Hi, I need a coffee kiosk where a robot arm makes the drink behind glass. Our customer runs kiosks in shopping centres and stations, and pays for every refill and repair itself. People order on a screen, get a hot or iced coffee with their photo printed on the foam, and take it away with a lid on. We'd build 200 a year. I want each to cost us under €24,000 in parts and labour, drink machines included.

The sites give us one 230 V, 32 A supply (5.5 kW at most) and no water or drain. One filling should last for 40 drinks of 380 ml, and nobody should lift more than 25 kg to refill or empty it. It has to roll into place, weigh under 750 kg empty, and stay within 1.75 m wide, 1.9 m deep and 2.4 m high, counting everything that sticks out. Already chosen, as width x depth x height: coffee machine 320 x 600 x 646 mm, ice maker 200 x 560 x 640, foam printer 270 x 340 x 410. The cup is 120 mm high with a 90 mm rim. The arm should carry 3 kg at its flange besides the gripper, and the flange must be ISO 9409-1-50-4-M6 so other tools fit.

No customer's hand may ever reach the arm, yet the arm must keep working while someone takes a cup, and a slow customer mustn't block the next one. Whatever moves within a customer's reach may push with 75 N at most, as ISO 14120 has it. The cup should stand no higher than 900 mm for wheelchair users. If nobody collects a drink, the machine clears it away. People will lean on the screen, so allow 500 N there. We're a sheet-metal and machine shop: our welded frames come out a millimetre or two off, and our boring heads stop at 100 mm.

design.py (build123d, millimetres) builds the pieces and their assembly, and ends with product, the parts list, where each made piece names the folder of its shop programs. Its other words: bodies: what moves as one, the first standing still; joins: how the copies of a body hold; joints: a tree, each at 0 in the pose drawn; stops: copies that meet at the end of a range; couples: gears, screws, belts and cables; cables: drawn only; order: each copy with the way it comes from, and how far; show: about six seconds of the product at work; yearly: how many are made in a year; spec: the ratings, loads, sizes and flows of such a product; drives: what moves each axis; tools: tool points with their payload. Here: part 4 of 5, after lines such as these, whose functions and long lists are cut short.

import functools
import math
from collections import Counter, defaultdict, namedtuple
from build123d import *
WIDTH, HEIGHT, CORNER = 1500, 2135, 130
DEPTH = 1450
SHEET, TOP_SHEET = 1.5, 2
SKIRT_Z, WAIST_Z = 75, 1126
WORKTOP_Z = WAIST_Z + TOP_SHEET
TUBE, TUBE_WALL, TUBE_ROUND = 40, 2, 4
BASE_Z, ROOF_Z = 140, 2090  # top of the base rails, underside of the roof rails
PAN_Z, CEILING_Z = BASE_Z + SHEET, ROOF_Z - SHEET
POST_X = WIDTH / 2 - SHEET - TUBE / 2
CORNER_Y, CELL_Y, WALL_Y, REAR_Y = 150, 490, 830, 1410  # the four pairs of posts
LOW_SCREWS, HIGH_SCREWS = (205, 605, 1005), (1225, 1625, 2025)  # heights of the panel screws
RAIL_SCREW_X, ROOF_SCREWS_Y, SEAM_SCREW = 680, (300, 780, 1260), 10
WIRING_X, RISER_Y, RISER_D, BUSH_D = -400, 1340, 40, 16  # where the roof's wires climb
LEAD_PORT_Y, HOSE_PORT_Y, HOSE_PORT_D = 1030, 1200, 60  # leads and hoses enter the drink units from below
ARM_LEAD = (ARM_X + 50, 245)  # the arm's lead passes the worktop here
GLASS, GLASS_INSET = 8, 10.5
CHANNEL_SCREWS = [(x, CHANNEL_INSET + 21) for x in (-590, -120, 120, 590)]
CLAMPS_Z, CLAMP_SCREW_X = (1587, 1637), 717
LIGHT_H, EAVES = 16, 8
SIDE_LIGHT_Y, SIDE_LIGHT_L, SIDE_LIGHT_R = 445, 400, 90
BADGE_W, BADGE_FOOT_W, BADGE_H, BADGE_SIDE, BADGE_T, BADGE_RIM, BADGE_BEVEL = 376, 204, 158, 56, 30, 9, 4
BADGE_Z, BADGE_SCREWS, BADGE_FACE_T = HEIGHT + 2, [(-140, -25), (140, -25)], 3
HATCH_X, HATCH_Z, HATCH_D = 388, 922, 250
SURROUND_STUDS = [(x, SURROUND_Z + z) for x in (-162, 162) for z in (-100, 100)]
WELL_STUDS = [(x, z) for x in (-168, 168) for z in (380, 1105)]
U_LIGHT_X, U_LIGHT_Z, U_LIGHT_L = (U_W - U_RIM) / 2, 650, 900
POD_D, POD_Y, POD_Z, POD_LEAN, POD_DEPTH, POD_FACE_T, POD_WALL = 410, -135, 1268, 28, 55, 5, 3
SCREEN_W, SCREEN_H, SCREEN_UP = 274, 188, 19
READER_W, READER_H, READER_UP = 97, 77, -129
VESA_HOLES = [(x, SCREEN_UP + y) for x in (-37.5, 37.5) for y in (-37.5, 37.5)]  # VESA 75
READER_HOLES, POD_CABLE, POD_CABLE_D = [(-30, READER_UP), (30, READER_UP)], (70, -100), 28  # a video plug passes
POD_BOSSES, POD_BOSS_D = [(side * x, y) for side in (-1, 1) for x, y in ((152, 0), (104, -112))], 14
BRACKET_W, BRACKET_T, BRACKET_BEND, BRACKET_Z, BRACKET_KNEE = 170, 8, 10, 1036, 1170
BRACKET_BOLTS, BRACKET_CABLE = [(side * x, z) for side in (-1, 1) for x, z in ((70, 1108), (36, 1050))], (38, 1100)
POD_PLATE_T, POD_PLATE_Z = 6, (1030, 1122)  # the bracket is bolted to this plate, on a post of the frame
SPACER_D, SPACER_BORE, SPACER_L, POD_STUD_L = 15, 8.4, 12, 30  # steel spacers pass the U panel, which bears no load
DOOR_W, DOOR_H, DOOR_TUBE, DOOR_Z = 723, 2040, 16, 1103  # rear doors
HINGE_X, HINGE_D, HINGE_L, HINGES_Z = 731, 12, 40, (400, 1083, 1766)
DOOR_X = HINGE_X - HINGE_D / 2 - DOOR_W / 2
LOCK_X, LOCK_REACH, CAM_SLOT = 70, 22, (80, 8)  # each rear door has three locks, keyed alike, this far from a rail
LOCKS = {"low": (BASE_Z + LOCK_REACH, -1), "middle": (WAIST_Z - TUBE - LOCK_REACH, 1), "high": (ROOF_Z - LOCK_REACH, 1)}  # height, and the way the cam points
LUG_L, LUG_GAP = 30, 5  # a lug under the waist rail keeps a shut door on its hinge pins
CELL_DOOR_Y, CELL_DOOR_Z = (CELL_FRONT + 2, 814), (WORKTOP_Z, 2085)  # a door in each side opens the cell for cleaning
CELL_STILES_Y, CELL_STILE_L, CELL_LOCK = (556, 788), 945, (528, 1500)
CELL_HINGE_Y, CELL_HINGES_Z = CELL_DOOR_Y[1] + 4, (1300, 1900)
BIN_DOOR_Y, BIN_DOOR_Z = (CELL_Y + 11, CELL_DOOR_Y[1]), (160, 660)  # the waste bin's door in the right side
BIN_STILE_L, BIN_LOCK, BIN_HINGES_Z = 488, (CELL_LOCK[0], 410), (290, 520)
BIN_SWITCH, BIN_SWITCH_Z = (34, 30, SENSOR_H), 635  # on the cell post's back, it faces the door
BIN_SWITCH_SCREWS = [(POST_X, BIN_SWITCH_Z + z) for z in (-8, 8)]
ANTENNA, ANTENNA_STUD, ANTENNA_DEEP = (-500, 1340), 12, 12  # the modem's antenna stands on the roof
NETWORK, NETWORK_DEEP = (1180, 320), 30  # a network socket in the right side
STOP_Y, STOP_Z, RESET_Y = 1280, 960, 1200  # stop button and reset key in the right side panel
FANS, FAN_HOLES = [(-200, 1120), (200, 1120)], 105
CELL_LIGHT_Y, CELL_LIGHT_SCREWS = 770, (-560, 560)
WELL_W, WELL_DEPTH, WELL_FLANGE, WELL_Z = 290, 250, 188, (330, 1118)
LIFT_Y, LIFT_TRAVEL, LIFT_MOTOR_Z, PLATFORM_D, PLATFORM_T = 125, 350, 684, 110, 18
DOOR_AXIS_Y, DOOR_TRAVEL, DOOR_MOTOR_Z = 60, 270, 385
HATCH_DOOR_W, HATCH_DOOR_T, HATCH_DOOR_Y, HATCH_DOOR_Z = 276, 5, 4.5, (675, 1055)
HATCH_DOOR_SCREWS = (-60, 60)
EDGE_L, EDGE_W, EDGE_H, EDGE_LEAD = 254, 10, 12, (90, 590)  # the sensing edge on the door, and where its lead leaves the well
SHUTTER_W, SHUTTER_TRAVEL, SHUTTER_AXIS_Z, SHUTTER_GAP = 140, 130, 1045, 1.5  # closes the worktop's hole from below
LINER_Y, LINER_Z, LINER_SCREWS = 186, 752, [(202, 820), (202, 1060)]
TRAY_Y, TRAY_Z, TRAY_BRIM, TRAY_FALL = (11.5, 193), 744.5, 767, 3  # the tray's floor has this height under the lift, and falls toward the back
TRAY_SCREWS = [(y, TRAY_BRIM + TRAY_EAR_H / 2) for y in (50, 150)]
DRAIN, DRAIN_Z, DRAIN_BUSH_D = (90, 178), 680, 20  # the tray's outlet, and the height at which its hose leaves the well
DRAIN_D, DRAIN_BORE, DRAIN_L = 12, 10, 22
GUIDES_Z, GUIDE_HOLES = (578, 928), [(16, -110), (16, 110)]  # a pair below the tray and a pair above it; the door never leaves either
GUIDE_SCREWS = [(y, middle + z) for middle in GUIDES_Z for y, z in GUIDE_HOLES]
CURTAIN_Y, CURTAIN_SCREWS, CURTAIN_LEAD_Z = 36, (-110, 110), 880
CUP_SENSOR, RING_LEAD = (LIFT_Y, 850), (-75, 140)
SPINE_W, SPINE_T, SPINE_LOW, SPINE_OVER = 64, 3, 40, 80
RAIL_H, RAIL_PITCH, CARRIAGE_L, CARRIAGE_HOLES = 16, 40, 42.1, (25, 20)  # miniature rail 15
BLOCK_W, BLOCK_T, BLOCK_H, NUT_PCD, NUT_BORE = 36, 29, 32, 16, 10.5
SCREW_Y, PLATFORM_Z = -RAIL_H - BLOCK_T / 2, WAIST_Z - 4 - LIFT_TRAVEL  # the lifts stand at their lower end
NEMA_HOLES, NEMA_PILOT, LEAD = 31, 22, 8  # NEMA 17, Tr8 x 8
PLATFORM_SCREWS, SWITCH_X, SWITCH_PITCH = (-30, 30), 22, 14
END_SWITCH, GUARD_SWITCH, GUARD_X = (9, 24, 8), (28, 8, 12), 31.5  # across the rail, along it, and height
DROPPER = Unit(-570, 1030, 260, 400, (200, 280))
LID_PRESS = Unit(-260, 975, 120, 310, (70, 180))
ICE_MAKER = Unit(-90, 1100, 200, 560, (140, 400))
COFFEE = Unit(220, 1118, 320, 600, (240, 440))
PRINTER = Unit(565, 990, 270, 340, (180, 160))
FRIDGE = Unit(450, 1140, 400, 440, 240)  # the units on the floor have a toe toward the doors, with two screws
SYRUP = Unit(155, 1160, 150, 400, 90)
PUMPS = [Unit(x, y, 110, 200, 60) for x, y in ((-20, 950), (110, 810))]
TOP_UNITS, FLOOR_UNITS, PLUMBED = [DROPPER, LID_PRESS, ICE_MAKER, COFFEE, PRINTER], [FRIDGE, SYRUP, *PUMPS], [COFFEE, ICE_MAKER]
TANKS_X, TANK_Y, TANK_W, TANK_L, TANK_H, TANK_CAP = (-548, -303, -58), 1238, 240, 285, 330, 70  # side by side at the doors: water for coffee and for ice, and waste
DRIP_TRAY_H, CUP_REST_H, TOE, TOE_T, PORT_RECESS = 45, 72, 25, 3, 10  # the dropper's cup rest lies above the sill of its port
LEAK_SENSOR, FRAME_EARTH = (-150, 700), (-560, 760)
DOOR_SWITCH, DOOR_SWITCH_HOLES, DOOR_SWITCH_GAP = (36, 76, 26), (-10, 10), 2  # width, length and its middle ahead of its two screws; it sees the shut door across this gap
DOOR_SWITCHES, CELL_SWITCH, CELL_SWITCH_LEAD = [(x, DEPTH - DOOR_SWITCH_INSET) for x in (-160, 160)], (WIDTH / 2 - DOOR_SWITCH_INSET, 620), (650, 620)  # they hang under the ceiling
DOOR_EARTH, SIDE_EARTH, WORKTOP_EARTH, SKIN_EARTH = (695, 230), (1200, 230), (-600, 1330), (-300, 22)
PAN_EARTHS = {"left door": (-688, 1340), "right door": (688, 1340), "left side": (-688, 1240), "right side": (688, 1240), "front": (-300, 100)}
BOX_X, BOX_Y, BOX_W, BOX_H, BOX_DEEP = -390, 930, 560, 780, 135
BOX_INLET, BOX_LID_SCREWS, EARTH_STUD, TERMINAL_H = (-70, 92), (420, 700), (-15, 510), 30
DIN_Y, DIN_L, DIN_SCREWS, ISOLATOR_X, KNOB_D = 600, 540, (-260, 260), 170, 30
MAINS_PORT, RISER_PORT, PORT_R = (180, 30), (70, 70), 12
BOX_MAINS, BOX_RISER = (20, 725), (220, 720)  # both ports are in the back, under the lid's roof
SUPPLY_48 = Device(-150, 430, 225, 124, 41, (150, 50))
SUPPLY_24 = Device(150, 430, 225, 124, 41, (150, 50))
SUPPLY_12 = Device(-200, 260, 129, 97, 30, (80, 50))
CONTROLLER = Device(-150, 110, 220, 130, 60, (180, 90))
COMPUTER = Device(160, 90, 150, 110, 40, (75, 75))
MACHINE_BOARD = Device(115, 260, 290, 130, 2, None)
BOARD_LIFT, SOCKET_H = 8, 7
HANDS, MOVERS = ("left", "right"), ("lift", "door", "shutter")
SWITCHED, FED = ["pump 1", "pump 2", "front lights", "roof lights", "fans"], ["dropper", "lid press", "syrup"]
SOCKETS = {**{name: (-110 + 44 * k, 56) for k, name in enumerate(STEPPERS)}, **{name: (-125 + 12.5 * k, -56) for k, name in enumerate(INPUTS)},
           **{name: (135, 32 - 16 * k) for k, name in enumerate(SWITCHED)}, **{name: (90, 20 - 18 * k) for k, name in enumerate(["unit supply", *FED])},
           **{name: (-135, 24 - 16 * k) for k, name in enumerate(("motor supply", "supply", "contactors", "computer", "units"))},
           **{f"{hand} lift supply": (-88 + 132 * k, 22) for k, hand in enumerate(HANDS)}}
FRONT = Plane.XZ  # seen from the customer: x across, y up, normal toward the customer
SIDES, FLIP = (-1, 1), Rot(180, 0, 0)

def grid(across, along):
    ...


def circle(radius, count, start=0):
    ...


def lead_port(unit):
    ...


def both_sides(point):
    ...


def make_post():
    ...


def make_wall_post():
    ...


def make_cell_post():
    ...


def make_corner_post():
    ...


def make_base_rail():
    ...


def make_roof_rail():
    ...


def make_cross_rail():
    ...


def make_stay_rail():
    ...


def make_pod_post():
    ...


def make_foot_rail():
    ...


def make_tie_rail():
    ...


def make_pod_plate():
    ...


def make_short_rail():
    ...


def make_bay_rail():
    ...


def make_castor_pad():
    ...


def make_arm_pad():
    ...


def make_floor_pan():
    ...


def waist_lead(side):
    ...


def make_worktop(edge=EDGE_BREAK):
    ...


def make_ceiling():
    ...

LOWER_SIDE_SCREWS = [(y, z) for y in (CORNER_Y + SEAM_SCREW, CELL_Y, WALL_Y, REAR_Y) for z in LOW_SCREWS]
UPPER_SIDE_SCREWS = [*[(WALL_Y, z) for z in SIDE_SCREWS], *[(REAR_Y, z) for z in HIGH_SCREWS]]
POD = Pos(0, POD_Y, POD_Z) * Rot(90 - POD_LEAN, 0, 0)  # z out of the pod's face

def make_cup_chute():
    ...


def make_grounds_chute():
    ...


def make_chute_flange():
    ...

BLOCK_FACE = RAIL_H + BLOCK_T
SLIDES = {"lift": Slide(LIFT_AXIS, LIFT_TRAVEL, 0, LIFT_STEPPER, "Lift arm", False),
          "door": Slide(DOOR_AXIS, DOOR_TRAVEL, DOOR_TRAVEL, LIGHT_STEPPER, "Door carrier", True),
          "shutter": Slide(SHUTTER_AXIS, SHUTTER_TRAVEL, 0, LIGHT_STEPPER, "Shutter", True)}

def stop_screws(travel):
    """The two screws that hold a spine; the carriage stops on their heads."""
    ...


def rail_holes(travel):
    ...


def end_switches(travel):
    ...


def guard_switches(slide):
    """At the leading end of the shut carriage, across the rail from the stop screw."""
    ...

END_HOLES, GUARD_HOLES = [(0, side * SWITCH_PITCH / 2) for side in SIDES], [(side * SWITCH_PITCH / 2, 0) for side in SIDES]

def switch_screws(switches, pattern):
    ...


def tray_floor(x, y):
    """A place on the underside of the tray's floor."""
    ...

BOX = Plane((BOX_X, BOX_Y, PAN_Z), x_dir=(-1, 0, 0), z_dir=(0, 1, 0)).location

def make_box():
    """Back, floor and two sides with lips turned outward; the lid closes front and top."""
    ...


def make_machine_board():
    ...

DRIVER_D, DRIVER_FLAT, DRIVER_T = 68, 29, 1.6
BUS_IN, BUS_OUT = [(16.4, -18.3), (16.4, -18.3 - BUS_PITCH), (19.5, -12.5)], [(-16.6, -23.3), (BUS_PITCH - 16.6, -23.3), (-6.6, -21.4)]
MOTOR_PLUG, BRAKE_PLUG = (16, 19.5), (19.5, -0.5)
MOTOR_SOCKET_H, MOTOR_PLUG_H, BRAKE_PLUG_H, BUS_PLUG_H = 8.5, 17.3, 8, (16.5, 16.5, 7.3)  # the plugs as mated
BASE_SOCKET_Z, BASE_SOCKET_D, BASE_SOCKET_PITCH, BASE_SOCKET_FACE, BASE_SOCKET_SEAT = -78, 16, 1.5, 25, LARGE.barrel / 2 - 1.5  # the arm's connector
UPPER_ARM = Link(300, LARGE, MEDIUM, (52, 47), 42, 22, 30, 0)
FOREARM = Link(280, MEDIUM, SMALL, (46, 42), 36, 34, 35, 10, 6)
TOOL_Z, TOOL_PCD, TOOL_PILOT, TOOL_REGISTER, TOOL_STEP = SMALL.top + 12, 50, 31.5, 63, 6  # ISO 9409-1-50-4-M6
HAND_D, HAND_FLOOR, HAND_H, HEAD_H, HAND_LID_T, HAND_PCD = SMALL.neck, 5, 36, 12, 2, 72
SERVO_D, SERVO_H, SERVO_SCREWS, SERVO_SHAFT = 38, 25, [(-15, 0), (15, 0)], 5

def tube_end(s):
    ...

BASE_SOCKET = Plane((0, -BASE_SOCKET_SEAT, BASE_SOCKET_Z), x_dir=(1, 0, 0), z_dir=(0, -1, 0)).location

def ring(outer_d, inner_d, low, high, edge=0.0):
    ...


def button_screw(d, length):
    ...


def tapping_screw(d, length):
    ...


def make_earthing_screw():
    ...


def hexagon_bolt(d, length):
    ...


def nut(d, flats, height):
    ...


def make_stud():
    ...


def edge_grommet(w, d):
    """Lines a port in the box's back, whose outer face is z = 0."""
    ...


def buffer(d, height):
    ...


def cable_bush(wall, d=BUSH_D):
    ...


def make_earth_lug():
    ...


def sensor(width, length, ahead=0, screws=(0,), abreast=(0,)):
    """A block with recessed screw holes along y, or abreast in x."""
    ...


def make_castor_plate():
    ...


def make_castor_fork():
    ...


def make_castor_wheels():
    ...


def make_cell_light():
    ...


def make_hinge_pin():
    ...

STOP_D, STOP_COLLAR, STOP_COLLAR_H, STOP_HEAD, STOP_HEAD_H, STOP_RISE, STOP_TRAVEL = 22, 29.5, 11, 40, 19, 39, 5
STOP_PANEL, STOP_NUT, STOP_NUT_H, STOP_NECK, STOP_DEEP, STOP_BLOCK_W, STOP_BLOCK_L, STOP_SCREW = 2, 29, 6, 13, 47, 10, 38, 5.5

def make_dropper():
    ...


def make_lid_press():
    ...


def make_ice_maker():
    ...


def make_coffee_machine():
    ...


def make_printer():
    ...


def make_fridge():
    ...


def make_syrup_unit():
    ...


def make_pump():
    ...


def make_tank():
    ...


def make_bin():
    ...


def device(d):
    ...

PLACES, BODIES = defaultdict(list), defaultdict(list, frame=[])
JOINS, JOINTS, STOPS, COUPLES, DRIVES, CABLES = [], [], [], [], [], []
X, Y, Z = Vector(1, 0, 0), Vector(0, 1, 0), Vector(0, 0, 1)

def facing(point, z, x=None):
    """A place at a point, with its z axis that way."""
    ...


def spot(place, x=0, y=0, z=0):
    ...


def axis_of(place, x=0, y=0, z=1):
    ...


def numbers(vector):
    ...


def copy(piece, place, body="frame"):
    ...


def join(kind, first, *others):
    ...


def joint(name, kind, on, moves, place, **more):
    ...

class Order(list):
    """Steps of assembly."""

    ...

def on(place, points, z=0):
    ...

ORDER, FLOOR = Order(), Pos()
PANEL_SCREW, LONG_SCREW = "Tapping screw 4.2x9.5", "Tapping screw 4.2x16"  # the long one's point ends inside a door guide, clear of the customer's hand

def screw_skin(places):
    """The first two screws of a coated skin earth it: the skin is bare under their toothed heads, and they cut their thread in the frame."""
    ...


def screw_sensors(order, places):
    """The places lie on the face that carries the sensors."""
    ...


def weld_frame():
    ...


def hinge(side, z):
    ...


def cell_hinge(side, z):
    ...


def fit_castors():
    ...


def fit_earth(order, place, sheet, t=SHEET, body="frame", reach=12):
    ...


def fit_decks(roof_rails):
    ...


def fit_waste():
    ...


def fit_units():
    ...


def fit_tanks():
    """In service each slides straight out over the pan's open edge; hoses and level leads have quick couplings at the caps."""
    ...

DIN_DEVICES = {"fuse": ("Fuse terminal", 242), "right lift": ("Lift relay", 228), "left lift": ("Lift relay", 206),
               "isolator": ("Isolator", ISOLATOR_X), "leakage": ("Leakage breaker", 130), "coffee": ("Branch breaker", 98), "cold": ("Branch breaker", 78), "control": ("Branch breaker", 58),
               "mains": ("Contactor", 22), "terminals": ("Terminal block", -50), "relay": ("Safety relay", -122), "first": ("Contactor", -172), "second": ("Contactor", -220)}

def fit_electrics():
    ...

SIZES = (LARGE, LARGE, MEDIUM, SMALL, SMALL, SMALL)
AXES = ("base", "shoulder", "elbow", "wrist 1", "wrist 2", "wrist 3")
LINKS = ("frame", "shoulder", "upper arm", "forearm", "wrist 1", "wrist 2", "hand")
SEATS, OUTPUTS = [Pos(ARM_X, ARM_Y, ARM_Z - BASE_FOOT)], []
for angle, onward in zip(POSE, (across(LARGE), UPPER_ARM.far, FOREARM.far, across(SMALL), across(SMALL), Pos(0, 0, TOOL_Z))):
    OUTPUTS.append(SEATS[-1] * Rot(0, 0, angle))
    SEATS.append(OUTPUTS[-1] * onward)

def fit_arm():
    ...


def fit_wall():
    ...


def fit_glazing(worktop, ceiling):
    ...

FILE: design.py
def fit_slide(order, module, hand, word, well):
    """A spine with its rail, lead screw, switches and what it carries: built aside, then screwed to the well."""
    slide, steps, name, kind = SLIDES[word], Order(), f"{hand} {word}", word.title()
    place, travel, risen = module * slide.axis, slide.travel, slide.risen
    out, up, top, face = axis_of(place, 0, -1, 0), axis_of(place), SPINE_LOW + risen, place * FRONT.location
    for clinch in order.many("Clinch nut", [p * FLIP for p in on(face, stop_screws(travel), -SPINE_T - SHEET)], -out, 10):
        join("press", clinch, well)
    frame = steps.put(kind + " spine", place, out, 10)
    steps.step([copy(kind + " rail", place), carriage := copy("Carriage", place * Pos(0, 0, top), name)], out, 70)
    steps.screws("Screw M3x8", on(face, [(0, z) for z in rail_holes(travel) if abs(z - top) > CARRIAGE_L / 2 + 3][:: 1 if travel < 200 else 2], 5.5), travel=15)
    for piece, size, switches, pattern in (("End switch", END_SWITCH, end_switches(travel), END_HOLES), ("Guard switch", GUARD_SWITCH, guard_switches(slide), GUARD_HOLES)):
        if switches:
            steps.many(piece, on(face, switches), out, 20)
            steps.screws(f"Button screw M3x{size[2] + SPINE_T + 1}", on(face, switch_screws(switches, pattern), size[2]))
    nut_seat, motor = place * Pos(0, SCREW_Y, top - BLOCK_H / 2), place * Pos(0, SCREW_Y)
    steps.put("Nut block", nut_seat, out, 60, name)
    join("press", steps.put("Screw bush", motor * Pos(0, 0, travel + SPINE_OVER), up, 10), frame)
    case, screw, lead_nut = steps.step([copy(kind + " motor", motor), copy(kind + " lead screw", motor, name + " screw"), copy(kind + " nut", nut_seat, name)], -up, travel + 100)
    steps.screws("Button screw M3x6", on(motor, grid(NEMA_HOLES, NEMA_HOLES), SPINE_T))
    steps.screws("Screw M3x10", on(nut_seat * FLIP, circle(NUT_PCD / 2, 2, 90), 3.5), name)
    steps.put(slide.carrier, module, out, 260 if word == "shutter" else 30, name)
    steps.screws("Screw M3x35", on(face * Pos(0, top, BLOCK_FACE + SPINE_T), grid(*CARRIAGE_HOLES)), name)
    way = Y if word == "shutter" else -Y
    order.append({"group": name, "steps": steps})
    order.route(["@" + name], numbers(out * 3), numbers(way * (WELL_DEPTH + 10)))
    heads = [copy("Screw M5x8", p) for p in on(face, stop_screws(travel))]
    order.route(heads, numbers(out * 20), numbers(way * (WELL_DEPTH + 20)))
    after = {"after": {hand + " shutter": SHUTTER_TRAVEL}} if word == "lift" else {}
    joint(name, "slide", "frame", name, place * Pos(0, -RAIL_H, top), range=[-risen, travel - risen], **after)
    joint(name + " screw", "hinge", "frame", name + " screw", motor)
    STOPS.extend({"joint": name, "at": at, "between": [carriage, head]} for at, head in zip((-risen, travel - risen), heads))
    COUPLES.append({"follows": name + " screw", "drive": name, "ratio": -360 / LEAD, "between": [screw, lead_nut], "unit": True})
    DRIVES.append({"joint": name, "by": [case, screw], "rated": slide.stepper.rated, "peak": slide.stepper.peak, "speed": 80, "brake": bool(slide.stepper.brake)})


def fit_tray(order, module, hand, well):
    steps = Order()
    tray = steps.put("Drip tray", module, Z, 10)
    ends = [steps.put("Tray end", module * Plane.YZ.offset(way * (WELL_W - SHEET) / 2 - SHEET / 2).location, X * way, 10) for way in SIDES]
    join("weld", tray, *ends, steps.put("Drain", module * tray_floor(*DRAIN), -Z, 20))  # full seams, tried with water
    join("glue", steps.put("Lift buffer", module * tray_floor(0, LIFT_Y) * Pos(0, 0, SHEET), Z, 30), tray)  # takes a hand's weight off the lift arm
    order.append({"group": hand + " tray", "steps": steps})
    order.route([f"@{hand} tray"], (0, 0, LINER_Z - TRAY_BRIM - 2), (0, -230, 0))
    for way in SIDES:  # driven from inside: their points lie in the cabinet, clear of the customer's hand
        order.screws(PANEL_SCREW, [module * facing((way * (WELL_W / 2 - SHEET), y, z), -X * way) for y, z in TRAY_SCREWS])
    join("glue", well, *ends)  # a bead of silicone along the brim


def fit_pickup(order, side, hand):
    module, steps = Pos(side * HATCH_X, 0, 0), Order()
    well = steps.put("Well", module, Y, 10)
    join("snap", steps.put("Drain bush", module * facing((DRAIN[0], WELL_DEPTH, DRAIN_Z), Y), Y, 20), well)
    fit_slide(steps, module, hand, "lift", well)
    steps.put("Well liner", module, -Y, 230)
    fit_tray(steps, module, hand, well)
    fit_slide(steps, module, hand, "door", well)
    for way in SIDES:
        steps.many("Door guide", [module * Pos(way * WELL_W / 2, 0, z) * Rot(0, 90 - 90 * way, 0) for z in GUIDES_Z], -Y, 40)
        steps.screws(PANEL_SCREW, [module * facing((way * (WELL_W / 2 + SHEET), y, z), X * way) for y, z in LINER_SCREWS])
        steps.screws(LONG_SCREW, [module * facing((way * (WELL_W / 2 + SHEET), y, z), X * way) for y, z in GUIDE_SCREWS])
    curtain = module * facing((WELL_W / 2, CURTAIN_Y, HATCH_Z), -X)
    steps.put("Light curtain", curtain, -X, 30)
    screw_sensors(steps, on(curtain, [(0, y) for y in CURTAIN_SCREWS]))
    join("glue", steps.put("Curtain reflector", module * facing((-WELL_W / 2, CURTAIN_Y, HATCH_Z), X), X, 30), well)
    lift = module * Pos(0, LIFT_Y, PLATFORM_Z)
    platform = steps.put("Platform", lift, Z, 400, hand + " lift")
    steps.screws("Button screw M3x16", on(lift, [(0, y) for y in PLATFORM_SCREWS], PLATFORM_T - 5), hand + " lift", 400)
    if hand == "right":  # a finished drink waits behind this door
        join("rests", steps.put("Cup", lift * Pos(0, 0, PLATFORM_T), Z, 400, hand + " lift"), platform)
    eye = module * facing((WELL_W / 2, *CUP_SENSOR), -X)
    steps.put("Cup sensor", eye, -X, 30)
    screw_sensors(steps, [eye])
    fit_slide(steps, module, hand, "shutter", well)
    door = module * FRONT.offset(-HATCH_DOOR_Y - HATCH_DOOR_T).location
    leaf = steps.put("Hatch door", door, Z, 450, hand + " door")
    steps.screws("Button screw M3x8", on(door, [(x, DOOR_MOTOR_Z + SPINE_LOW + DOOR_TRAVEL) for x in HATCH_DOOR_SCREWS], HATCH_DOOR_T), hand + " door")
    join("glue", steps.put("Sensing edge", module * Pos(0, HATCH_DOOR_Y + HATCH_DOOR_T / 2, HATCH_DOOR_Z[1]), -Y, 20, hand + " door"), leaf)
    plate = Order()
    surround = plate.put("Hatch surround", module * FRONT.offset(-SHEET).location, -Y, 10)
    for stud in plate.many("Clinch stud", [module * facing((x, 0, z), Y) for x, z in SURROUND_STUDS], -Y, 15):
        join("press", stud, surround)
    steps.group(hand + " surround", plate, -Y, 20)
    steps.screws("Nut M4", [module * facing((x, 2 * SHEET, z), Y) for x, z in SURROUND_STUDS], travel=12)
    for stud in order.many("Clinch stud", [module * facing((x, 0, z), Y) for x, z in WELL_STUDS], -Y, 15):
        join("press", stud, "Front skin-1")
    order.group(hand + " pickup", steps, Y, 200)
    order.screws("Nut M4", [module * facing((x, 2 * SHEET, z), Y) for x, z in WELL_STUDS], travel=12)


def fit_front():
    steps = Order()
    skin = steps.put("Front skin", FLOOR, -Y, 10)
    fit_earth(steps, Pos(*SKIN_EARTH, SKIRT_Z), skin)
    for piece in ("U rim", "U panel"):
        join("glue", steps.put(piece, FRONT.location, -Y, 20), skin)  # acrylic foam tape
    for bar in steps.many("Light bar", [facing((side * U_LIGHT_X, SHEET, U_LIGHT_Z), Y) for side in SIDES], Y, 30):
        join("glue", bar, skin)
    for side, hand in zip(SIDES, HANDS):
        fit_pickup(steps, side, hand)
    ORDER.group("front", steps, -Y, 340)
    ORDER.route([copy("Button screw M4x12", Pos(x, y, WAIST_Z - SHEET) * FLIP) for x, y in CHANNEL_SCREWS], (0, 0, -120), (0, 400, 0), (WIDTH, 0, 0))
    for side in SIDES:
        ORDER.screws(PANEL_SCREW, [facing((side * WIDTH / 2, CORNER_Y - SEAM_SCREW, z), X * side) for z in LOW_SCREWS])


def fit_pod():
    """The bracket's studs pass the spacers, the skin and the frame's plate, and have their nuts behind it."""
    pod, foot, mask = Order(), Order(), Order()
    out, back, plate = axis_of(POD), POD * Pos(0, 0, -POD_DEPTH), SHEET + POD_PLATE_T
    pod.put("Pod bowl", POD, out, 10)
    pod.put("Reader", POD, out, 70)
    pod.screws("Button screw M4x10", [p * FLIP for p in on(back, READER_HOLES)])
    pod.put("Touchscreen", POD, out, 70)
    bracket, bolts = foot.put("Pod bracket", FLOOR, -out, 10), [facing((x, -SPACER_L, z), Y) for x, z in BRACKET_BOLTS]
    join("weld", bracket, *foot.many("Weld stud", bolts, Y, 20))
    pod.group("pod bracket", foot, -out, 60)
    pod.screws("Button screw M4x16", [p * FLIP for p in on(back, VESA_HOLES, -BRACKET_T)])
    face = mask.put("Pod face", POD * Pos(0, 0, -POD_FACE_T), out, 10)  # it goes on when the leads of screen and reader are plugged in
    for boss in mask.many("Pod boss", on(back, POD_BOSSES, POD_WALL), -out, 20):
        join("glue", boss, face)
    pod.group("pod face", mask, out, 70)
    pod.screws(LONG_SCREW, [p * FLIP for p in on(back, POD_BOSSES)])
    pod.many("Pod spacer", bolts, Y, POD_STUD_L + 5)
    ORDER.group("pod", pod, -Y, 60)
    ORDER.route([copy("Locking nut M6", place * Pos(0, 0, SPACER_L + plate)) for place in bolts], (0, 60, 0), (0, 0, -120), (0, 350, 0), (WIDTH, 0, 0))
    join("snap", ORDER.put("Pod bush", facing((BRACKET_CABLE[0], plate, BRACKET_CABLE[1]), Y), Y, 40), bracket)


def fit_side_door(name, kind, side, zs, hinges, lock_at, *cam_way):
    """A door between cell post and wall post. Its lock's cam goes in from behind, along this way."""
    steps, body, out = Order(), name + " door", X * side
    leaf = steps.put(kind + " door", side_plane(side), out, 10, body)
    stiles = steps.many(kind + " stile", [Pos(side * (WIDTH / 2 - SHEET - DOOR_TUBE / 2), y, sum(zs) / 2) for y in CELL_STILES_Y], -out, 30, body)
    join("weld", leaf, *stiles, *steps.many("Cell hinge cap", [cell_hinge(side, z) for z in hinges], out, 20, body))
    lock = facing((side * WIDTH / 2, *lock_at), -out)
    steps.put("Cell lock barrel", lock, out, 30, body)
    steps.put("Cell lock nut", lock * Pos(0, 0, SHEET), -out, 30, body)
    ORDER.append({"group": body, "steps": steps})
    ORDER.append({"put": ["@" + body], "turn": {"at": numbers(cell_hinge(side, 0).position), "axis": [0, 0, side], "angle": 90}, "path": [[0, 0, 25], numbers(out * 100)]})
    cam = facing(lock.position, -out, Z * -side)
    ORDER.route([copy("Cell lock cam", cam, name + " lock")], *cam_way)
    joint(body, "hinge", "frame", body, cell_hinge(side, lock_at[1]) * Rot(90 - 90 * side, 0, 0), range=[0, 181], after={name + " lock": 90}, lifts_off=True)
    joint(name + " lock", "hinge", body, name + " lock", cam, range=[0, 90])


def fit_side_doors():
    for side, hand in zip(SIDES, HANDS):
        fit_side_door(hand + " cell", "Cell", side, CELL_DOOR_Z, CELL_HINGES_Z, CELL_LOCK, (-130 * side, 0, 0), (0, 0, -220), (0, 372, 0), (400 * side, 0, 0))
    fit_side_door("bin", "Bin", 1, BIN_DOOR_Z, BIN_HINGES_Z, BIN_LOCK, (-60, 0, 0), (0, -100, 0), (200, 0, 0))


def fit_doors():
    for side, hand in zip(SIDES, HANDS):
        steps, body = Order(), hand + " rear door"
        x, y = side * DOOR_X, DEPTH - SHEET - DOOR_TUBE / 2
        leaf = steps.put(hand.title() + " door", facing((x, DEPTH, DOOR_Z), -Y), Y, 10, body)
        stiles = steps.many("Door stile", [Pos(x + way * side * (DOOR_W - DOOR_TUBE) / 2, y, DOOR_Z) for way in SIDES], -Y, 30, body)
        bars = steps.many("Door bar", [Pos(x, y, DOOR_Z + way * (DOOR_H - DOOR_TUBE) / 2) * Rot(0, 90, 0) for way in SIDES], -Y, 30, body)
        for stile in stiles:
            join("weld", stile, leaf, *bars)
        for knuckle in steps.many("Hinge cap", [hinge(side, z) for z in HINGES_Z], X * side, 20, body):
            join("weld", knuckle, stiles[1])
        edge = x - side * (DOOR_W - DOOR_TUBE) / 2
        join("weld", steps.put("Door lug", facing((edge, y - (DOOR_TUBE + LUG_L) / 2, WAIST_Z - TUBE - LUG_GAP - DOOR_TUBE / 2), Y), -Y, 20, body), stiles[0])
        fit_earth(steps, facing((side * DOOR_EARTH[0], DEPTH, DOOR_EARTH[1]), -Y, Z), leaf, body=body)
        for pad in steps.many("Door buffer", [facing((edge, y - DOOR_TUBE / 2, z - TUBE / 2), -Y) for z in (BASE_Z, WAIST_Z, ROOF_Z + TUBE)], -Y, 20, body):
            join("glue", pad, stiles[0])
        locks = {f"{hand} {level} lock": facing((side * LOCK_X, DEPTH, z), -Y, X * way) for level, (z, way) in LOCKS.items()}
        steps.many("Lock barrel", locks.values(), Y, 30, body)
        steps.many("Lock nut", [lock * Pos(0, 0, SHEET) for lock in locks.values()], -Y, 30, body)
        ORDER.append({"group": body, "steps": steps})
        ORDER.append({"put": ["@" + body], "turn": {"at": numbers(hinge(side, 0).position), "axis": [0, 0, -side], "angle": 90}, "path": [[0, 0, 25], [0, 100, 0]]})
        joint(body, "hinge", "frame", body, hinge(side, DOOR_Z) * Rot(90 + 90 * side, 0, 0), range=[0, 137], after=dict.fromkeys(locks, 90), lifts_off=True)
        for name, lock in locks.items():  # each cam goes in from behind, and is then turned over its rail
            turn = {"at": numbers(lock.position), "axis": [0, -round(axis_of(lock, 0, 1, 0).Z), 0], "angle": 90}
            ORDER.append({"put": [copy("Lock cam", lock, name)], "turn": turn, "path": [[0, -70, 0], numbers(axis_of(lock, 0, -60, 0)), [-WIDTH / 2 - 2 * LOCK_X, 0, 0]]})
            joint(name, "hinge", body, name, lock, range=[0, 90])


STOP_BUTTON, RESET_KEY, NETWORK_SOCKET = (facing((WIDTH / 2, y, z), X) for y, z in ((STOP_Y, STOP_Z), (RESET_Y, STOP_Z), NETWORK))


def side_plane(side):
    return Plane.YZ.offset(side * (WIDTH / 2 - SHEET / 2) - SHEET / 2).location


def fit_sides():
    for side, hand in zip(SIDES, HANDS):
        steps, out = Order(), X * side
        panel = steps.put(hand.title() + " side", side_plane(side), out, 10)
        fit_earth(steps, facing((side * WIDTH / 2, *SIDE_EARTH), -out), panel)
        if hand == "right":
            steps.step([copy("Stop button", STOP_BUTTON), copy("Stop button head", STOP_BUTTON, "stop button")], X, 60)
            steps.put("Stop button nut", STOP_BUTTON * Pos(0, 0, STOP_PANEL - SHEET), -X, 20)
            steps.put("Stop button contacts", STOP_BUTTON, -X, 20)
            steps.step([copy("Reset switch", RESET_KEY), copy("Reset switch lock", RESET_KEY, "reset key")], X, 60)
            steps.put("Reset switch nut", RESET_KEY * Pos(0, 0, STOP_PANEL - SHEET), -X, 60)
            steps.put("Network socket", NETWORK_SOCKET, X, 60)
            steps.put("Network socket nut", NETWORK_SOCKET * Pos(0, 0, STOP_PANEL - SHEET), -X, 60)
            joint("stop button", "slide", "frame", "stop button", STOP_BUTTON * FLIP, range=[0, STOP_TRAVEL])
            joint("reset key", "hinge", "frame", "reset key", RESET_KEY, range=[-45, 0])
        ORDER.group(hand + " side", steps, out, 60)
        ORDER.screws(PANEL_SCREW, [facing((side * WIDTH / 2, y, z), out) for y, z in LOWER_SIDE_SCREWS])
        ORDER.put("Upper side", side_plane(side), out, 30)
        screw_skin([facing((side * WIDTH / 2, y, z), out) for y, z in UPPER_SIDE_SCREWS[::-1]])


def fit_roof():
    steps, top = Order(), Pos(0, 0, ROOF_Z + TUBE)
    sheet = steps.put("Roof sheet", top, Z, 10)
    join("weld", steps.put("Roof band", FLOOR, Z, 60), sheet)
    plate = facing((0, -EAVES, BADGE_Z), -Y)
    badge = steps.put("Badge", plate, -Y, 20)
    steps.screws(LONG_SCREW, [p * FLIP for p in on(plate, BADGE_SCREWS, -SHEET)])
    join("glue", steps.put("Badge face", plate * Pos(0, 0, BADGE_T - BADGE_FACE_T - 1), -Y, 20), badge)
    for k, (x, y) in enumerate(FANS, 1):
        fan = top * Pos(x, y)
        steps.step([copy("Fan", fan), copy("Fan rotor", fan, f"fan {k}")], -Z, 60)
        steps.screws(PANEL_SCREW, on(fan, grid(FAN_HOLES, FAN_HOLES), SHEET))
        joint(f"fan {k}", "hinge", "frame", f"fan {k}", fan)
    steps.put("Antenna", top * Pos(*ANTENNA, SHEET), Z, 30)
    steps.put("Antenna nut", top * Pos(*ANTENNA) * FLIP, -Z, 30)
    ORDER.group("roof", steps, Z, 180)
    screw_skin(on(top, [(side * POST_X, y) for y in ROOF_SCREWS_Y for side in SIDES], SHEET))


ROOF_CROSS_RAILS = weld_frame()
fit_castors()

DECKS = fit_decks(ROOF_CROSS_RAILS)
fit_waste()
fit_units()
fit_electrics()
fit_wall()
fit_arm()
fit_glazing(*DECKS)
fit_front()
fit_pod()
fit_side_doors()
fit_doors()
fit_tanks()
fit_sides()
fit_roof()


def placed(piece, shape):
    return [place * shape for place in PLACES[piece]]


# ---------------------------------------------------------------- cables and hoses
TRUNK_Z, TRUNK_Y, LOOM_H = 1050, 370, 100  # the looms run under the waist rails, and over the devices in the box
LANES = [Vector(i - 3.5, (i + j) % 8 - 3, j - 3) * 7 for i in range(8) for j in range(7)]
BLACK, GREY, EARTH, HOSE, SAFETY = "black rubber", "grey plastic", "green plastic", "white plastic", "yellow plastic"
BUS_WIRES, BUS_RUN = ((1.9, "red plastic"), (1.9, BLACK), (2.2, GREY)), 22.5  # 48 V, ground and the CAN pair; their height over a board


def cable(d, finish, *corners):
    """Straight runs with bends of three diameters; a corner is a point on the frame, or a body and a point."""
    bodies = [c[0] if isinstance(c, list) else "frame" for c in corners]
    points = [Vector(c[1] if isinstance(c, list) else c) for c in corners]
    bodies, points = zip(*[(body, p) for k, (body, p) in enumerate(zip(bodies, points)) if k == 0 or (p - points[k - 1]).length > 0.5])
    ways = [(b - a).normalized() for a, b in zip(points, points[1:])]
    through = [(bodies[0], points[0], ways[0])]
    for body, p, before, after in zip(bodies[1:], points[1:], ways, ways[1:]):
        reach = 3.03 * d * math.tan(math.radians(before.get_angle(after) / 2))
        through += [(body, p - before * reach, before), (body, p + after * reach, after)]
    through.append((bodies[-1], points[-1], ways[-1]))
    through = [(body, p, way) for k, (body, p, way) in enumerate(through) if k == 0 or (p - through[k - 1][1]).dot(way) > 0.2]
    CABLES.append({"d": d, "finish": finish, "through": [[body, numbers(p), numbers(way)] for body, p, way in through]})


def pair(*corners):
    """Two single wires side by side."""
    for side, finish in zip(SIDES, (BLACK, "red plastic")):
        cable(1.4, finish, *[Vector(p) + Vector(1, 1, 1) * side * 0.5 for p in corners])


def within(body, place, *points):
    return [[body, spot(place, *p)] for p in points]


def wire_joint(k):
    """Motor and brake leads pass the board's flat; the bus comes in from the link before, and leaves by the hollow shaft."""
    s, seat, body = SIZES[k], SEATS[k], LINKS[k]
    face, flat = s.board - DRIVER_T, DRIVER_FLAT + 2
    windings, plug = s.stack - (s.motor.length - s.motor.stack) / 2, face - MOTOR_PLUG_H
    for phase, (x, y), finish in zip((-1, 0, 1), circle(1, 3, 240), ("red plastic", "yellow plastic", "blue plastic")):
        lead, edge, pin = (s.lead[0] + x, s.lead[1] + y), (flat, 9 + 2 * phase), (MOTOR_PLUG[0] + 3 * phase, MOTOR_PLUG[1])
        cable(1.5, finish, *within(body, seat, (*lead, windings), (*lead, s.back - 4), (*edge, s.board + 4), (*edge, plug - 4.8), (*pin, plug - 4.8), (*pin, face - MOTOR_SOCKET_H)))
    plug = face - BRAKE_PLUG_H
    for y in SIDES:
        pin = (BRAKE_PLUG[0], BRAKE_PLUG[1] + y)
        cable(1, BLACK, *within(body, seat, (s.brake.od / 2 - 0.5, y, s.back - 7), (flat + 0.5, y, s.back - 7), (flat + 0.5, y, plug - 4), (*pin, plug - 4), (*pin, plug)))
    for j, ((d, finish), contact, height) in enumerate(zip(BUS_WIRES, BUS_OUT, BUS_PLUG_H)):
        aside, onward = (1.7 * (j - 1), 1.2 * (1 - j)), LINKS[k + 1]
        bus = within(body, seat, (*contact, face - height), (*contact, face - BUS_RUN), (*aside, face - BUS_RUN), (*aside, tube_end(s)))
        bus += within(onward, seat, (*aside, s.top - 2))
        cable(d, finish, *bus, *(within(onward, seat, (*aside, TOOL_Z + HAND_H - 2 - SERVO_H)) if onward == "hand" else bus_into(k + 1, j)))


def bus_into(k, j):
    """The way of the bus's wire j through link k, to its board."""
    s, y = SIZES[k], 2.2 * (j - 1)
    face, lane, link = s.board - DRIVER_T, (s.can + s.room) / 4, {"upper arm": UPPER_ARM, "forearm": FOREARM}.get(LINKS[k])
    run = face - BUS_RUN
    if link:
        way = [(link.length, y, run), (link.length - 60, BUS_IN[j][1], run)]
    elif k:
        way = [(lane, y, s.cross), (lane, y, run)]
    else:
        way = [(y, 8 - BASE_SOCKET_SEAT, BASE_SOCKET_Z), (y, -42, BASE_SOCKET_Z), (y, -42, run)]
    return within(LINKS[k], SEATS[k], *way, (*BUS_IN[j], run), (*BUS_IN[j], face - BUS_PLUG_H[j]))


def in_box(*points):
    return [spot(BOX, *p) for p in points]


def terminal(d, along=0):
    """From a device's terminals out to the looms."""
    x, y = d.x + d.w / 2 - 8, d.y + along
    return in_box((x, y, SHEET + d.h * 2 / 3), (x, y, LOOM_H))


def clamp(name, way, across=0, reach=24):
    """From the upper (1) or lower (-1) terminal of a device on the rail."""
    x = DIN_DEVICES[name][1] + across
    return in_box((x, DIN_Y + way * 42, TERMINAL_H), (x, DIN_Y + way * (42 + reach), TERMINAL_H))


def raised(lead):
    return [*lead, Vector(lead[-1].X, BOX_Y + LOOM_H, lead[-1].Z)]


def socket(name):
    x, y = MACHINE_BOARD.x + SOCKETS[name][0], MACHINE_BOARD.y + SOCKETS[name][1]
    return in_box((x, y, BOARD_LIFT + MACHINE_BOARD.h + SOCKET_H), (x, y, LOOM_H))


def hop(d, finish, start, end):
    cable(d, finish, *start, *end[::-1])


def wire_box():
    (x, y), knob = BOX_INLET, ISOLATOR_X
    cable(14, BLACK, (BOX_X - x, DEPTH, 50), (BOX_X - x, BOX_Y + y, 50), *in_box((x, 400, y), (knob, 400, y), (knob, 480, y), (knob, 520, 42), (knob, DIN_Y - 42, 42)))
    hop(5, BLACK, clamp("isolator", 1), clamp("leakage", 1))
    for k, branch in enumerate(("coffee", "cold", "control")):
        hop(5, BLACK, clamp("leakage", -1, 10 - 8 * k, 34 - 8 * k), clamp(branch, -1, 0, 34 - 8 * k))
    hop(5, BLACK, clamp("control", 1), clamp("terminals", 1, 38))
    hop(5, BLACK, raised(clamp("coffee", 1)), raised(clamp("mains", -1, 14)))
    hop(5, BLACK, clamp("terminals", -1, 38), clamp("mains", -1, -2))
    for k, supply in enumerate((SUPPLY_48, SUPPLY_12, SUPPLY_24)):
        hop(6, BLACK, raised(clamp("terminals", -1, 15 * k - 30)), terminal(supply, 35))
    cable(3, EARTH, *clamp("terminals", -1, 20, 20), *in_box((EARTH_STUD[0] + 40, DIN_Y - 62, TERMINAL_H), (EARTH_STUD[0] + 40, EARTH_STUD[1], TERMINAL_H), (EARTH_STUD[0] + 40, EARTH_STUD[1], 4), (EARTH_STUD[0] + 16, EARTH_STUD[1], 4)))
    for across, finish, supply, load in ((-14, "red plastic", terminal(SUPPLY_48, -20), terminal(CONTROLLER, 40)), (-2, "blue plastic", socket("contactors"), socket("motor supply")),
                                         (8, "blue plastic", [p + Z * 5 for p in socket("contactors")], socket("unit supply"))):  # each passes both contactors
        hop(5, finish, supply, raised(clamp("first", -1, across)))
        hop(5, finish, clamp("first", 1, across, 40 + across), clamp("second", 1, across, 40 + across))
        hop(5, finish, raised(clamp("second", -1, across)), load)
    for k, hand in enumerate(HANDS):  # each lift's supply also passes its own relay, which the safety relay works and watches
        hop(4, "blue plastic", raised(clamp("second", -1, -2, 30 + 6 * k)), raised(clamp(hand + " lift", -1, -4, 30 + 6 * k)))
        hop(4, "blue plastic", raised(clamp(hand + " lift", -1, 4)), socket(hand + " lift supply"))
        hop(4, SAFETY, raised(clamp("relay", 1, 10 * k - 5, 30 + 6 * k)), raised(clamp(hand + " lift", 1, 0, 30 + 6 * k)))
    hop(5, "blue plastic", terminal(SUPPLY_24, -35), socket("supply"))
    hop(4, "blue plastic", terminal(SUPPLY_24, -10), raised(clamp("fuse", -1)))
    hop(4, "blue plastic", raised(clamp("fuse", 1)), raised(clamp("relay", 1, 18)))
    for across, contactor, side in ((-11, "first", 14), (-18, "second", 14), (10, "mains", -19)):  # coil and mirror contact
        hop(4, SAFETY, clamp("relay", 1, across, 62), clamp(contactor, 1, side, 62))
    hop(4, SAFETY, raised(clamp("relay", 1, 0)), socket("stop"))
    hop(4, "blue plastic", terminal(SUPPLY_12, -20), terminal(COMPUTER, 40))
    hop(4, GREY, terminal(COMPUTER, 20), socket("computer"))
    hop(4, GREY, terminal(COMPUTER, 0), terminal(CONTROLLER, 10))


def relay_input(k):
    return raised(clamp("relay", -1, 4.5 * k - 20, 30))


def drip_loop(x, y, z):
    """Behind the box a lead hangs lower than its port before it rises."""
    return [(x, y - 55, z), (x, y - 55, z - 70), (x, y - 125, z - 70)]


def loom(d, start, y, *end, finish=GREY, drop=False):
    """Out of the box's back, up to the trunk, along it to this y, and across to the first of the end's corners; drop: down before it goes forward."""
    lane, port, first, last = LANES.pop(), spot(BOX, *BOX_RISER), start[-1], Vector(end[0])
    x, rx, depth, high, z = last.X, port.X + lane.X, first.Y + lane.Y, port.Z + lane.Z, TRUNK_Z + lane.Z
    inside = [(first.X, depth, first.Z), (rx, depth, first.Z)] if abs(first.X - rx) > 7 * d else [(first.X, depth, first.Z), (first.X, depth, first.Z + 60), (rx, depth, first.Z + 120)]
    loop = drip_loop(rx, BOX_Y + lane.Y, high)
    ry, y = loop[-1][1], last.Y if y is None else y + lane.Y
    trunk = [(rx, ry, z), (rx, y, z), (x, y, z)] if abs(x - rx) > 7 * d else [(rx, ry, z), (rx, (ry + y) / 2, z), (x, y, z)]
    cable(d, finish, *start[:-1], *inside, (rx, depth, high), *loop, *trunk, *([] if y == last.Y else [(x, y, last.Z)] if drop else [(x, last.Y, z)]), *end)


def slide_lead(d, start, place, lower, *points, finish=GREY):
    """To a slide's motor or switch, from below; the points are the slide's own, and the first lies beyond its motor."""
    end = [spot(place, *p) for p in points]
    upright = axis_of(place).Z > 0.5
    loom(d, start, TRUNK_Y, (end[0].X, end[0].Y, (WELL_Z[0] - 30 if upright else SHUTTER_AXIS_Z - 100) - lower), *end[upright:], finish=finish, drop=True)


def wire_pickups():
    guards = iter(range(4))
    for side, hand in zip(SIDES, HANDS):
        module = Pos(side * HATCH_X, 0, 0)
        for word, slide in SLIDES.items():
            name, place, rear = f"{hand} {word}", module * slide.axis, -slide.stepper.length - slide.stepper.brake
            slide_lead(5, socket(name), place, 0, (0, SCREW_Y, rear - 25), (0, SCREW_Y, rear))  # a brake's two cores run in its motor's lead
            for k, (end, (x, z)) in enumerate(zip(("low", "high"), end_switches(slide.travel))):
                slide_lead(4, socket(f"{name} {end}"), place, 10 + 6 * k, (x + 18 + 8 * k, -4, -70 - 8 * k), (x + 18 + 8 * k, -4, z), (x + END_SWITCH[0] / 2, -4, z))
            for x, z in guard_switches(slide):
                tail, lane = (x + math.copysign(GUARD_SWITCH[0] / 2 + more, x) for more in (0, 14))
                slide_lead(4, relay_input(next(guards)), place, 22, (lane, -4, -40), (lane, -4, z), (tail, -4, z), finish=SAFETY)
        for sense, reach, (y, z) in (("cup", 25, (CUP_SENSOR[0], CUP_SENSOR[1] + 20)), ("curtain", 33, (CURTAIN_Y, CURTAIN_LEAD_Z)), ("edge", 41, EDGE_LEAD)):
            hole = spot(module, WELL_W / 2, y, z)
            loom(4, socket(f"{hand} {sense}"), TRUNK_Y, hole + X * reach, hole)
        for way, finish in zip(SIDES, (BLACK, "red plastic")):  # the edge's two leads run down the door's back, and hang in a loop
            x, back, y, z = 110 + way, HATCH_DOOR_Y + HATCH_DOOR_T + 0.8, EDGE_LEAD[0] - way, EDGE_LEAD[1]
            cable(1, finish, *within(hand + " door", module, (x, back, HATCH_DOOR_Z[1]), (x, back, HATCH_DOOR_Z[0] + 5)),
                  *within("frame", module, (x, back + 10, z - 100), (x, y, z - 100), (x, y, z), (WELL_W / 2, y, z)))


def wire_lights():
    """One output feeds the front's lights from one to the next, and another those of the roof."""
    bars = {side: Vector(side * U_LIGHT_X, SHEET + 6, U_LIGHT_Z + U_LIGHT_L / 2) for side in SIDES}
    loom(4, socket("front lights"), TRUNK_Y, bars[-1] - Z * 100 + Y * 30, bars[-1] - Z * 100)
    cable(4, GREY, bars[-1] - Z * 110, bars[-1] - Z * 110 + Y * 50, bars[1] - Z * 110 + Y * 50, bars[1] - Z * 110)
    lamp, attic = Vector(WIRING_X, CELL_LIGHT_Y, CEILING_Z), ROOF_Z + TUBE / 2
    loom(4, socket("roof lights"), None, (WIRING_X - 3, RISER_Y, attic), (WIRING_X - 3, CELL_LIGHT_Y + 3, attic), lamp + (-3, 3, 0))
    for side, bar in bars.items():
        ring, (x, y), under = Vector(side * HATCH_X + RING_LEAD[0], RING_LEAD[1], WORKTOP_Z), waist_lead(side), WELL_Z[0] - 65
        foot, beside, over = Vector(bar.X, bar.Y, under), side * HATCH_X - WELL_W / 2 - 15, (WELL_Z[1] + WAIST_Z) / 2
        pair(foot, foot + Y * 60, (beside, ring.Y, under), (beside, ring.Y, over), (ring.X, ring.Y, over), ring)
        pair(foot - Z * 15, foot - Z * 15 + Y * 60, (x, y, under - 15), (x, y, WORKTOP_Z))
        start = lamp + (3, 2 * side - 2, 0)
        pair(start, (start.X, start.Y, attic + 2 * side), (start.X, 80, attic + 2 * side), (x, y, attic + 2 * side), (x, y, CEILING_Z))
        edge, back = side * (WIDTH / 2 - GLASS_INSET + 5), SIDE_LIGHT_Y - SIDE_LIGHT_R - 20
        pair((edge, back, WORKTOP_Z + LIGHT_H), (edge, back, CLAMPS_Z[0] - 18 - SIDE_LIGHT_L))
        pair((edge, back, CEILING_Z - LIGHT_H), (edge, back, CLAMPS_Z[1] + 18 + SIDE_LIGHT_L))
    (left, y), (right, _) = FANS
    loom(4, socket("fans"), None, (WIRING_X + 10, RISER_Y, attic + 5), (WIRING_X + 10, y, attic + 5), (left - 60, y, attic + 5))
    cable(4, GREY, (left + 60, y, attic + 5), (right - 60, y, attic + 5))


def feed(d, finish, lead, z, *end):
    """A mains or earth lead: out of the box's back, through a drip loop, up to this height, and over to the first of the end's corners."""
    start, last = lead[0], Vector(end[0])
    high = PAN_Z + BOX_MAINS[1]
    loop = drip_loop(start.X, BOX_Y, high)
    cable(d, finish, start, (start.X, start.Y, high), *loop, (start.X, loop[-1][1], z), (start.X, last.Y, z), (last.X, last.Y, z), *end)


DRAINS = {side: Pos(side * HATCH_X, 0, 0) * tray_floor(*DRAIN) for side in SIDES}


def wire_units():
    def port(unit, across=0):
        return Vector(*lead_port(unit), WORKTOP_Z + PORT_RECESS) + X * across

    fridge = Vector(FRIDGE.x + 150, FRIDGE.y - 95, PAN_Z + 560)
    feeds = ((10, clamp("mains", 1, 14), port(COFFEE)), (8, clamp("cold", 1), port(ICE_MAKER)), (7, clamp("mains", 1, -2), port(PRINTER)), (7, clamp("terminals", 1, 25), fridge))
    for k, (d, lead, end) in enumerate(feeds):
        feed(d, BLACK, lead, TRUNK_Z - 40 - 13 * k, end)
    syrup = Vector(SYRUP.x - 55, SYRUP.y - 185, PAN_Z + 120)
    for name, end in zip(FED, (port(DROPPER), port(LID_PRESS), syrup)):
        loom(5, socket(name), None, end)
    loom(4, socket("units"), None, port(DROPPER, -12))
    for first, second in zip(TOP_UNITS, TOP_UNITS[1:]):  # the bus goes on from unit to unit, behind the grounds chute
        start, end = port(first, 12), port(second, -12)
        cable(4, GREY, start, start - Z * 45, start + (0, 55, -45), end + (0, 55, -45), end - Z * 45, end)
    cable(4, GREY, port(PRINTER, 12), port(PRINTER, 12) - Z * 260, (syrup.X + 15, syrup.Y, WORKTOP_Z - 250), syrup + X * 15)
    for k, pump in enumerate(PUMPS, 1):
        loom(5, socket(f"pump {k}"), 670, (pump.x, pump.y - 70, PAN_Z + 90))
    loom(4, socket("leak"), None, (LEAK_SENSOR[0], LEAK_SENSOR[1] + 18, PAN_Z + 13))
    caps = [Vector(x, TANK_Y + TANK_CAP, PAN_Z + TANK_H + 25) for x in TANKS_X]
    loom(4, socket("levels"), None, caps[0] - X * 30)
    for first, second in zip(caps, caps[1:]):
        cable(4, GREY, first + X * 30, first + (30, 0, 30), second + (-30, 0, 30), second - X * 30)
    # hoses; none passes over the box
    high, waste = PAN_Z + 820, "dark grey plastic"
    for k, (cap, pump, unit) in enumerate(zip(caps, PUMPS[::-1], PLUMBED)):
        head, inlet, z = Vector(pump.x, pump.y + 70, PAN_Z + 100), Vector(unit.x - 15, HOSE_PORT_Y, WORKTOP_Z + PORT_RECESS), cap.Z + 85 - 15 * k
        y, lane = TANK_Y - 100 + 20 * k, PUMPS[0].x - 40 + 15 * k
        cable(10, HOSE, cap - Z * (TANK_H + 18), (cap.X, cap.Y, z), (cap.X, y, z), (lane, y, z), (lane, head.Y, z), (head.X - 25, head.Y, z), head - X * 25)
        cable(10, HOSE, head + X * 25, (head.X + 25, head.Y, high), (head.X + 25, inlet.Y, high), (inlet.X, inlet.Y, high), inlet)
    for way, unit in zip(SIDES, PLUMBED[::-1]):
        drain, mouth = Vector(unit.x, HOSE_PORT_Y + 15, WORKTOP_Z + PORT_RECESS), caps[2] + (8 * way, 8, 0)
        cable(10, waste, drain, drain - Z * 340, mouth + Z * 200, mouth - Z * 15)
        outlet, mouth = spot(DRAINS[way], z=-DRAIN_L), caps[2] + (8 * way, -8, 0)  # from the drip trays, never rising on the way
        cable(12, waste, outlet, (outlet.X, spot(DRAINS[way], z=DRAIN_Z - TRAY_Z).Y, DRAIN_Z), (outlet.X, 420, DRAIN_Z), (mouth.X, 700, DRAIN_Z - 25), mouth + Z * 110, mouth - Z * 15)
    milk, bottle, inlet = Vector(FRIDGE.x - 100, HOSE_PORT_Y, PAN_Z + 560), syrup + X * 110, Vector(COFFEE.x, HOSE_PORT_Y, WORKTOP_Z + PORT_RECESS)
    cable(6, HOSE, milk, milk + Z * 200, inlet + (15, 0, -150), inlet + X * 15)
    cable(8, HOSE, bottle, (bottle.X, bottle.Y, high - 50), (inlet.X, inlet.Y - 15, high - 50), inlet - Y * 15)


def wire_controls():
    plug = spot(SEATS[0] * BASE_SOCKET, 0, 0, 56)
    loom(7, terminal(CONTROLLER, -30), TRUNK_Y, (*ARM_LEAD, plug.Z), (plug.X, ARM_LEAD[1], plug.Z), plug, finish=BLACK)
    for j, (d, finish) in enumerate(BUS_WIRES):
        cable(d, finish, *bus_into(0, j))
    (x, z), floor = BRACKET_CABLE, POD_WALL - POD_DEPTH
    targets = ((POD_CABLE[0] - 3, SCREEN_UP - 65, floor + 22), (40, READER_UP + 10, floor + 22))
    for way, target in zip(SIDES, targets):
        u, v = POD_CABLE[0] + 3 * way, POD_CABLE[1]
        inside = [spot(POD, *p) for p in ((u, v, floor - 25), (u, v, floor + 22), target)]
        loom(4, terminal(COMPUTER, -30 + 10 * way), TRUNK_Y, (x + 3 * way, 60, z), (x + 3 * way, -50, z), *inside, finish=BLACK)
    inside, contacts = WIDTH / 2 - 120, WIDTH / 2 - STOP_DEEP
    loom(5, relay_input(4), None, (inside, STOP_Y + 80, STOP_Z), (contacts + 8, STOP_Y + 80, STOP_Z), (contacts + 8, STOP_Y + STOP_BLOCK_L / 2, STOP_Z), finish=SAFETY)
    loom(4, relay_input(5), None, (inside, RESET_Y, STOP_Z), (contacts, RESET_Y, STOP_Z), finish=SAFETY)
    ((left, y), (right, _)), z, attic = DOOR_SWITCHES, CEILING_Z - 9, ROOF_Z + TUBE / 2
    loom(4, relay_input(6), None, (WIRING_X - 10, RISER_Y + 8, z), (left - 60, y, z), (left - 18, y, z), finish=SAFETY)
    cable(4, SAFETY, (left + 18, y, z), (right - 18, y, z))
    for k, (side, (x, y)) in enumerate(zip(SIDES, both_sides(CELL_SWITCH_LEAD))):
        high = attic + 3 * side
        loom(4, relay_input(7 + k), None, (WIRING_X + 2, RISER_Y + 6 * side, high), (WIRING_X + 2, y, high), (x, y, high), (x, y, z), (side * (CELL_SWITCH[0] - 12), y, z), finish=SAFETY)
    tail = Vector(POST_X - BIN_SWITCH[0] / 2, CELL_Y + (TUBE + BIN_SWITCH[2]) / 2, BIN_SWITCH_Z)
    loom(4, relay_input(9), None, tail - X * 20, tail, finish=SAFETY)
    stud, tail = Vector(*ANTENNA, ROOF_Z + TUBE + SHEET - ANTENNA_DEEP), spot(NETWORK_SOCKET, 0, 0, -NETWORK_DEEP)
    loom(5, terminal(COMPUTER, 30), None, (WIRING_X - 9, RISER_Y - 8, stud.Z - 16), stud - Z * 16, stud, finish=BLACK)
    loom(5, terminal(COMPUTER, 10), None, tail - X * 30, tail)


def wire_earths():
    """The earth bar reaches floor pan and worktop; the pan reaches the front skin, both lower sides and both rear doors."""
    bond, lug, high = clamp("terminals", 1, 5)[0], Vector(FRAME_EARTH[0] + 16, FRAME_EARTH[1], PAN_Z + 2.5), PAN_Z + BOX_MAINS[1]
    cable(4, EARTH, bond, (bond.X, bond.Y, high), (bond.X, lug.Y, high), (lug.X + 30, lug.Y, high), lug + X * 30, lug)
    lug = Vector(WORKTOP_EARTH[0] + 16, WORKTOP_EARTH[1], WAIST_Z - 2.5)
    feed(4, EARTH, clamp("terminals", 1, -5), TRUNK_Z - 95, lug + X * 30, lug)
    skin, pan = (Vector(x + 16, y, z + 2.5) for (x, y), z in ((SKIN_EARTH, SKIRT_Z + SHEET), (PAN_EARTHS["front"], PAN_Z)))
    cable(3, EARTH, skin, skin + X * 25, skin + (25, 0, 130), pan + (25, 0, 65), pan + X * 25, pan)
    for side, hand in zip(SIDES, HANDS):
        door, pan = Vector(side * DOOR_EARTH[0], DEPTH - SHEET - 2.5, DOOR_EARTH[1] + 16), Vector(*PAN_EARTHS[hand + " door"], PAN_Z + 2.5) + Y * 16
        cable(3, EARTH, *[[hand + " rear door", p] for p in (door, door + Z * 50)], pan + (0, 24, 190), pan + Y * 24, pan)
        skin, pan = Vector(side * (WIDTH / 2 - SHEET - 2.5), SIDE_EARTH[0] + 16, SIDE_EARTH[1]), Vector(*PAN_EARTHS[hand + " side"], PAN_Z + 2.5) + Y * 16
        cable(3, EARTH, skin, (skin.X, pan.Y + 30, skin.Z), (pan.X, pan.Y + 30, skin.Z), pan + Y * 30, pan)


for number in range(len(AXES)):
    wire_joint(number)
wire_box()
wire_pickups()
wire_lights()
wire_units()
wire_controls()
wire_earths()

if __name__ == "__main__":
    assembly = Compound(children=[
        *placed("Base rail", make_base_rail()),  # Base rail
        *placed("Cross rail", make_cross_rail()),  # Cross rail
        *placed("Castor pad", make_castor_pad()),  # Castor pad
        *placed("Corner post", make_corner_post()),  # Corner post
        *placed("Cell post", make_cell_post()),  # Cell post
        *placed("Wall post", make_wall_post()),  # Wall post
        *placed("Post", make_post()),  # Post
        *placed("Short rail", make_short_rail()),  # Short rail
        *placed("Bay rail", make_bay_rail()),  # Bay rail
        *placed("Stay rail", make_stay_rail()),  # Stay rail
        *placed("Foot rail", make_foot_rail()),  # Foot rail
        *placed("Tie rail", make_tie_rail()),  # Tie rail
        *placed("Pod post", make_pod_post()),  # Pod post
        *placed("Pod plate", make_pod_plate()),  # Pod plate
        *placed("Arm pad", make_arm_pad()),  # Arm pad
        *placed("Roof rail", make_roof_rail()),  # Roof rail
        *placed("Hinge pin", make_hinge_pin()),  # Hinge pin
        *placed("Cell hinge pin", make_hinge_pin()),  # Cell hinge pin
        *placed("Castor plate", make_castor_plate()),  # Castor plate
        *placed("Castor fork", make_castor_fork()),  # Castor fork
        *placed("Castor wheels", make_castor_wheels()),  # Castor wheels
        *placed("Bolt M8x16", hexagon_bolt(8, 16)),  # Bolt M8x16
        *placed("Rail bush", cable_bush(TUBE)),  # Rail bush
        *placed("Floor pan", make_floor_pan()),  # Floor pan
        *placed("Earth stud", make_stud()),  # Earth stud
        *placed("Earth lug", make_earth_lug()),  # Earth lug
        *placed("Locking nut M4", nut(4, 7, 5)),  # Locking nut M4
        *placed("Tapping screw 4.2x9.5", tapping_screw(4.2, 9.5)),  # Tapping screw 4.2x9.5
        *placed("Worktop", make_worktop()),  # Worktop
        *placed("Ceiling", make_ceiling()),  # Ceiling
        *placed("Earthing screw 4.2x9.5", make_earthing_screw()),  # Earthing screw 4.2x9.5
        *placed("Riser bush", cable_bush(TOP_SHEET, RISER_D)),  # Riser bush
        *placed("Hose bush", cable_bush(TOP_SHEET, HOSE_PORT_D)),  # Hose bush
        *placed("Cell light", make_cell_light()),  # Cell light
        *placed("Chute flange", make_chute_flange()),  # Chute flange
        *placed("Cup chute", make_cup_chute()),  # Cup chute
        *placed("Grounds chute", make_grounds_chute()),  # Grounds chute
        *placed("Bin stop", buffer(20, 12)),  # Bin stop
        *placed("Waste bin", make_bin()),  # Waste bin
        *placed("Bin switch", sensor(*BIN_SWITCH[:2], screws=[z - BIN_SWITCH_Z for _, z in BIN_SWITCH_SCREWS])),  # Bin switch
        *placed("Cup dropper", make_dropper()),  # Cup dropper
        *placed("Button screw M6x12", button_screw(6, 12)),  # Button screw M6x12
        *placed("Lid press", make_lid_press()),  # Lid press
        *placed("Ice maker", make_ice_maker()),  # Ice maker
        *placed("Coffee machine", make_coffee_machine()),  # Coffee machine
        *placed("Foam printer", make_printer()),  # Foam printer
        *placed("Leak sensor", sensor(20, 36, 8)),  # Leak sensor
        *placed("Syrup unit", make_syrup_unit()),  # Syrup unit
        *placed("Refrigerator", make_fridge()),  # Refrigerator
        *placed("Pump", make_pump()),  # Pump
        *placed("Tank", make_tank()),  # Tank
        *placed("Door switch", sensor(*DOOR_SWITCH, abreast=DOOR_SWITCH_HOLES)),  # Door switch
        *placed("Electrical box", make_box()),  # Electrical box
        *placed("Clinch standoff", ring(4.2, 3, 0, BOARD_LIFT)),  # Clinch standoff
        *placed("Mains grommet", edge_grommet(*MAINS_PORT)),  # Mains grommet
        *placed("Riser grommet", edge_grommet(*RISER_PORT)),  # Riser grommet
        *placed("Supply 48 V", device(SUPPLY_48)),  # Supply 48 V
        *placed("Button screw M4x6", button_screw(4, 6)),  # Button screw M4x6
        *placed("Supply 24 V", device(SUPPLY_24)),  # Supply 24 V
        *placed("Supply 12 V", device(SUPPLY_12)),  # Supply 12 V
        *placed("Arm controller", device(CONTROLLER)),  # Arm controller
        *placed("Order computer", device(COMPUTER)),  # Order computer
        *placed("Machine board", make_machine_board()),  # Machine board
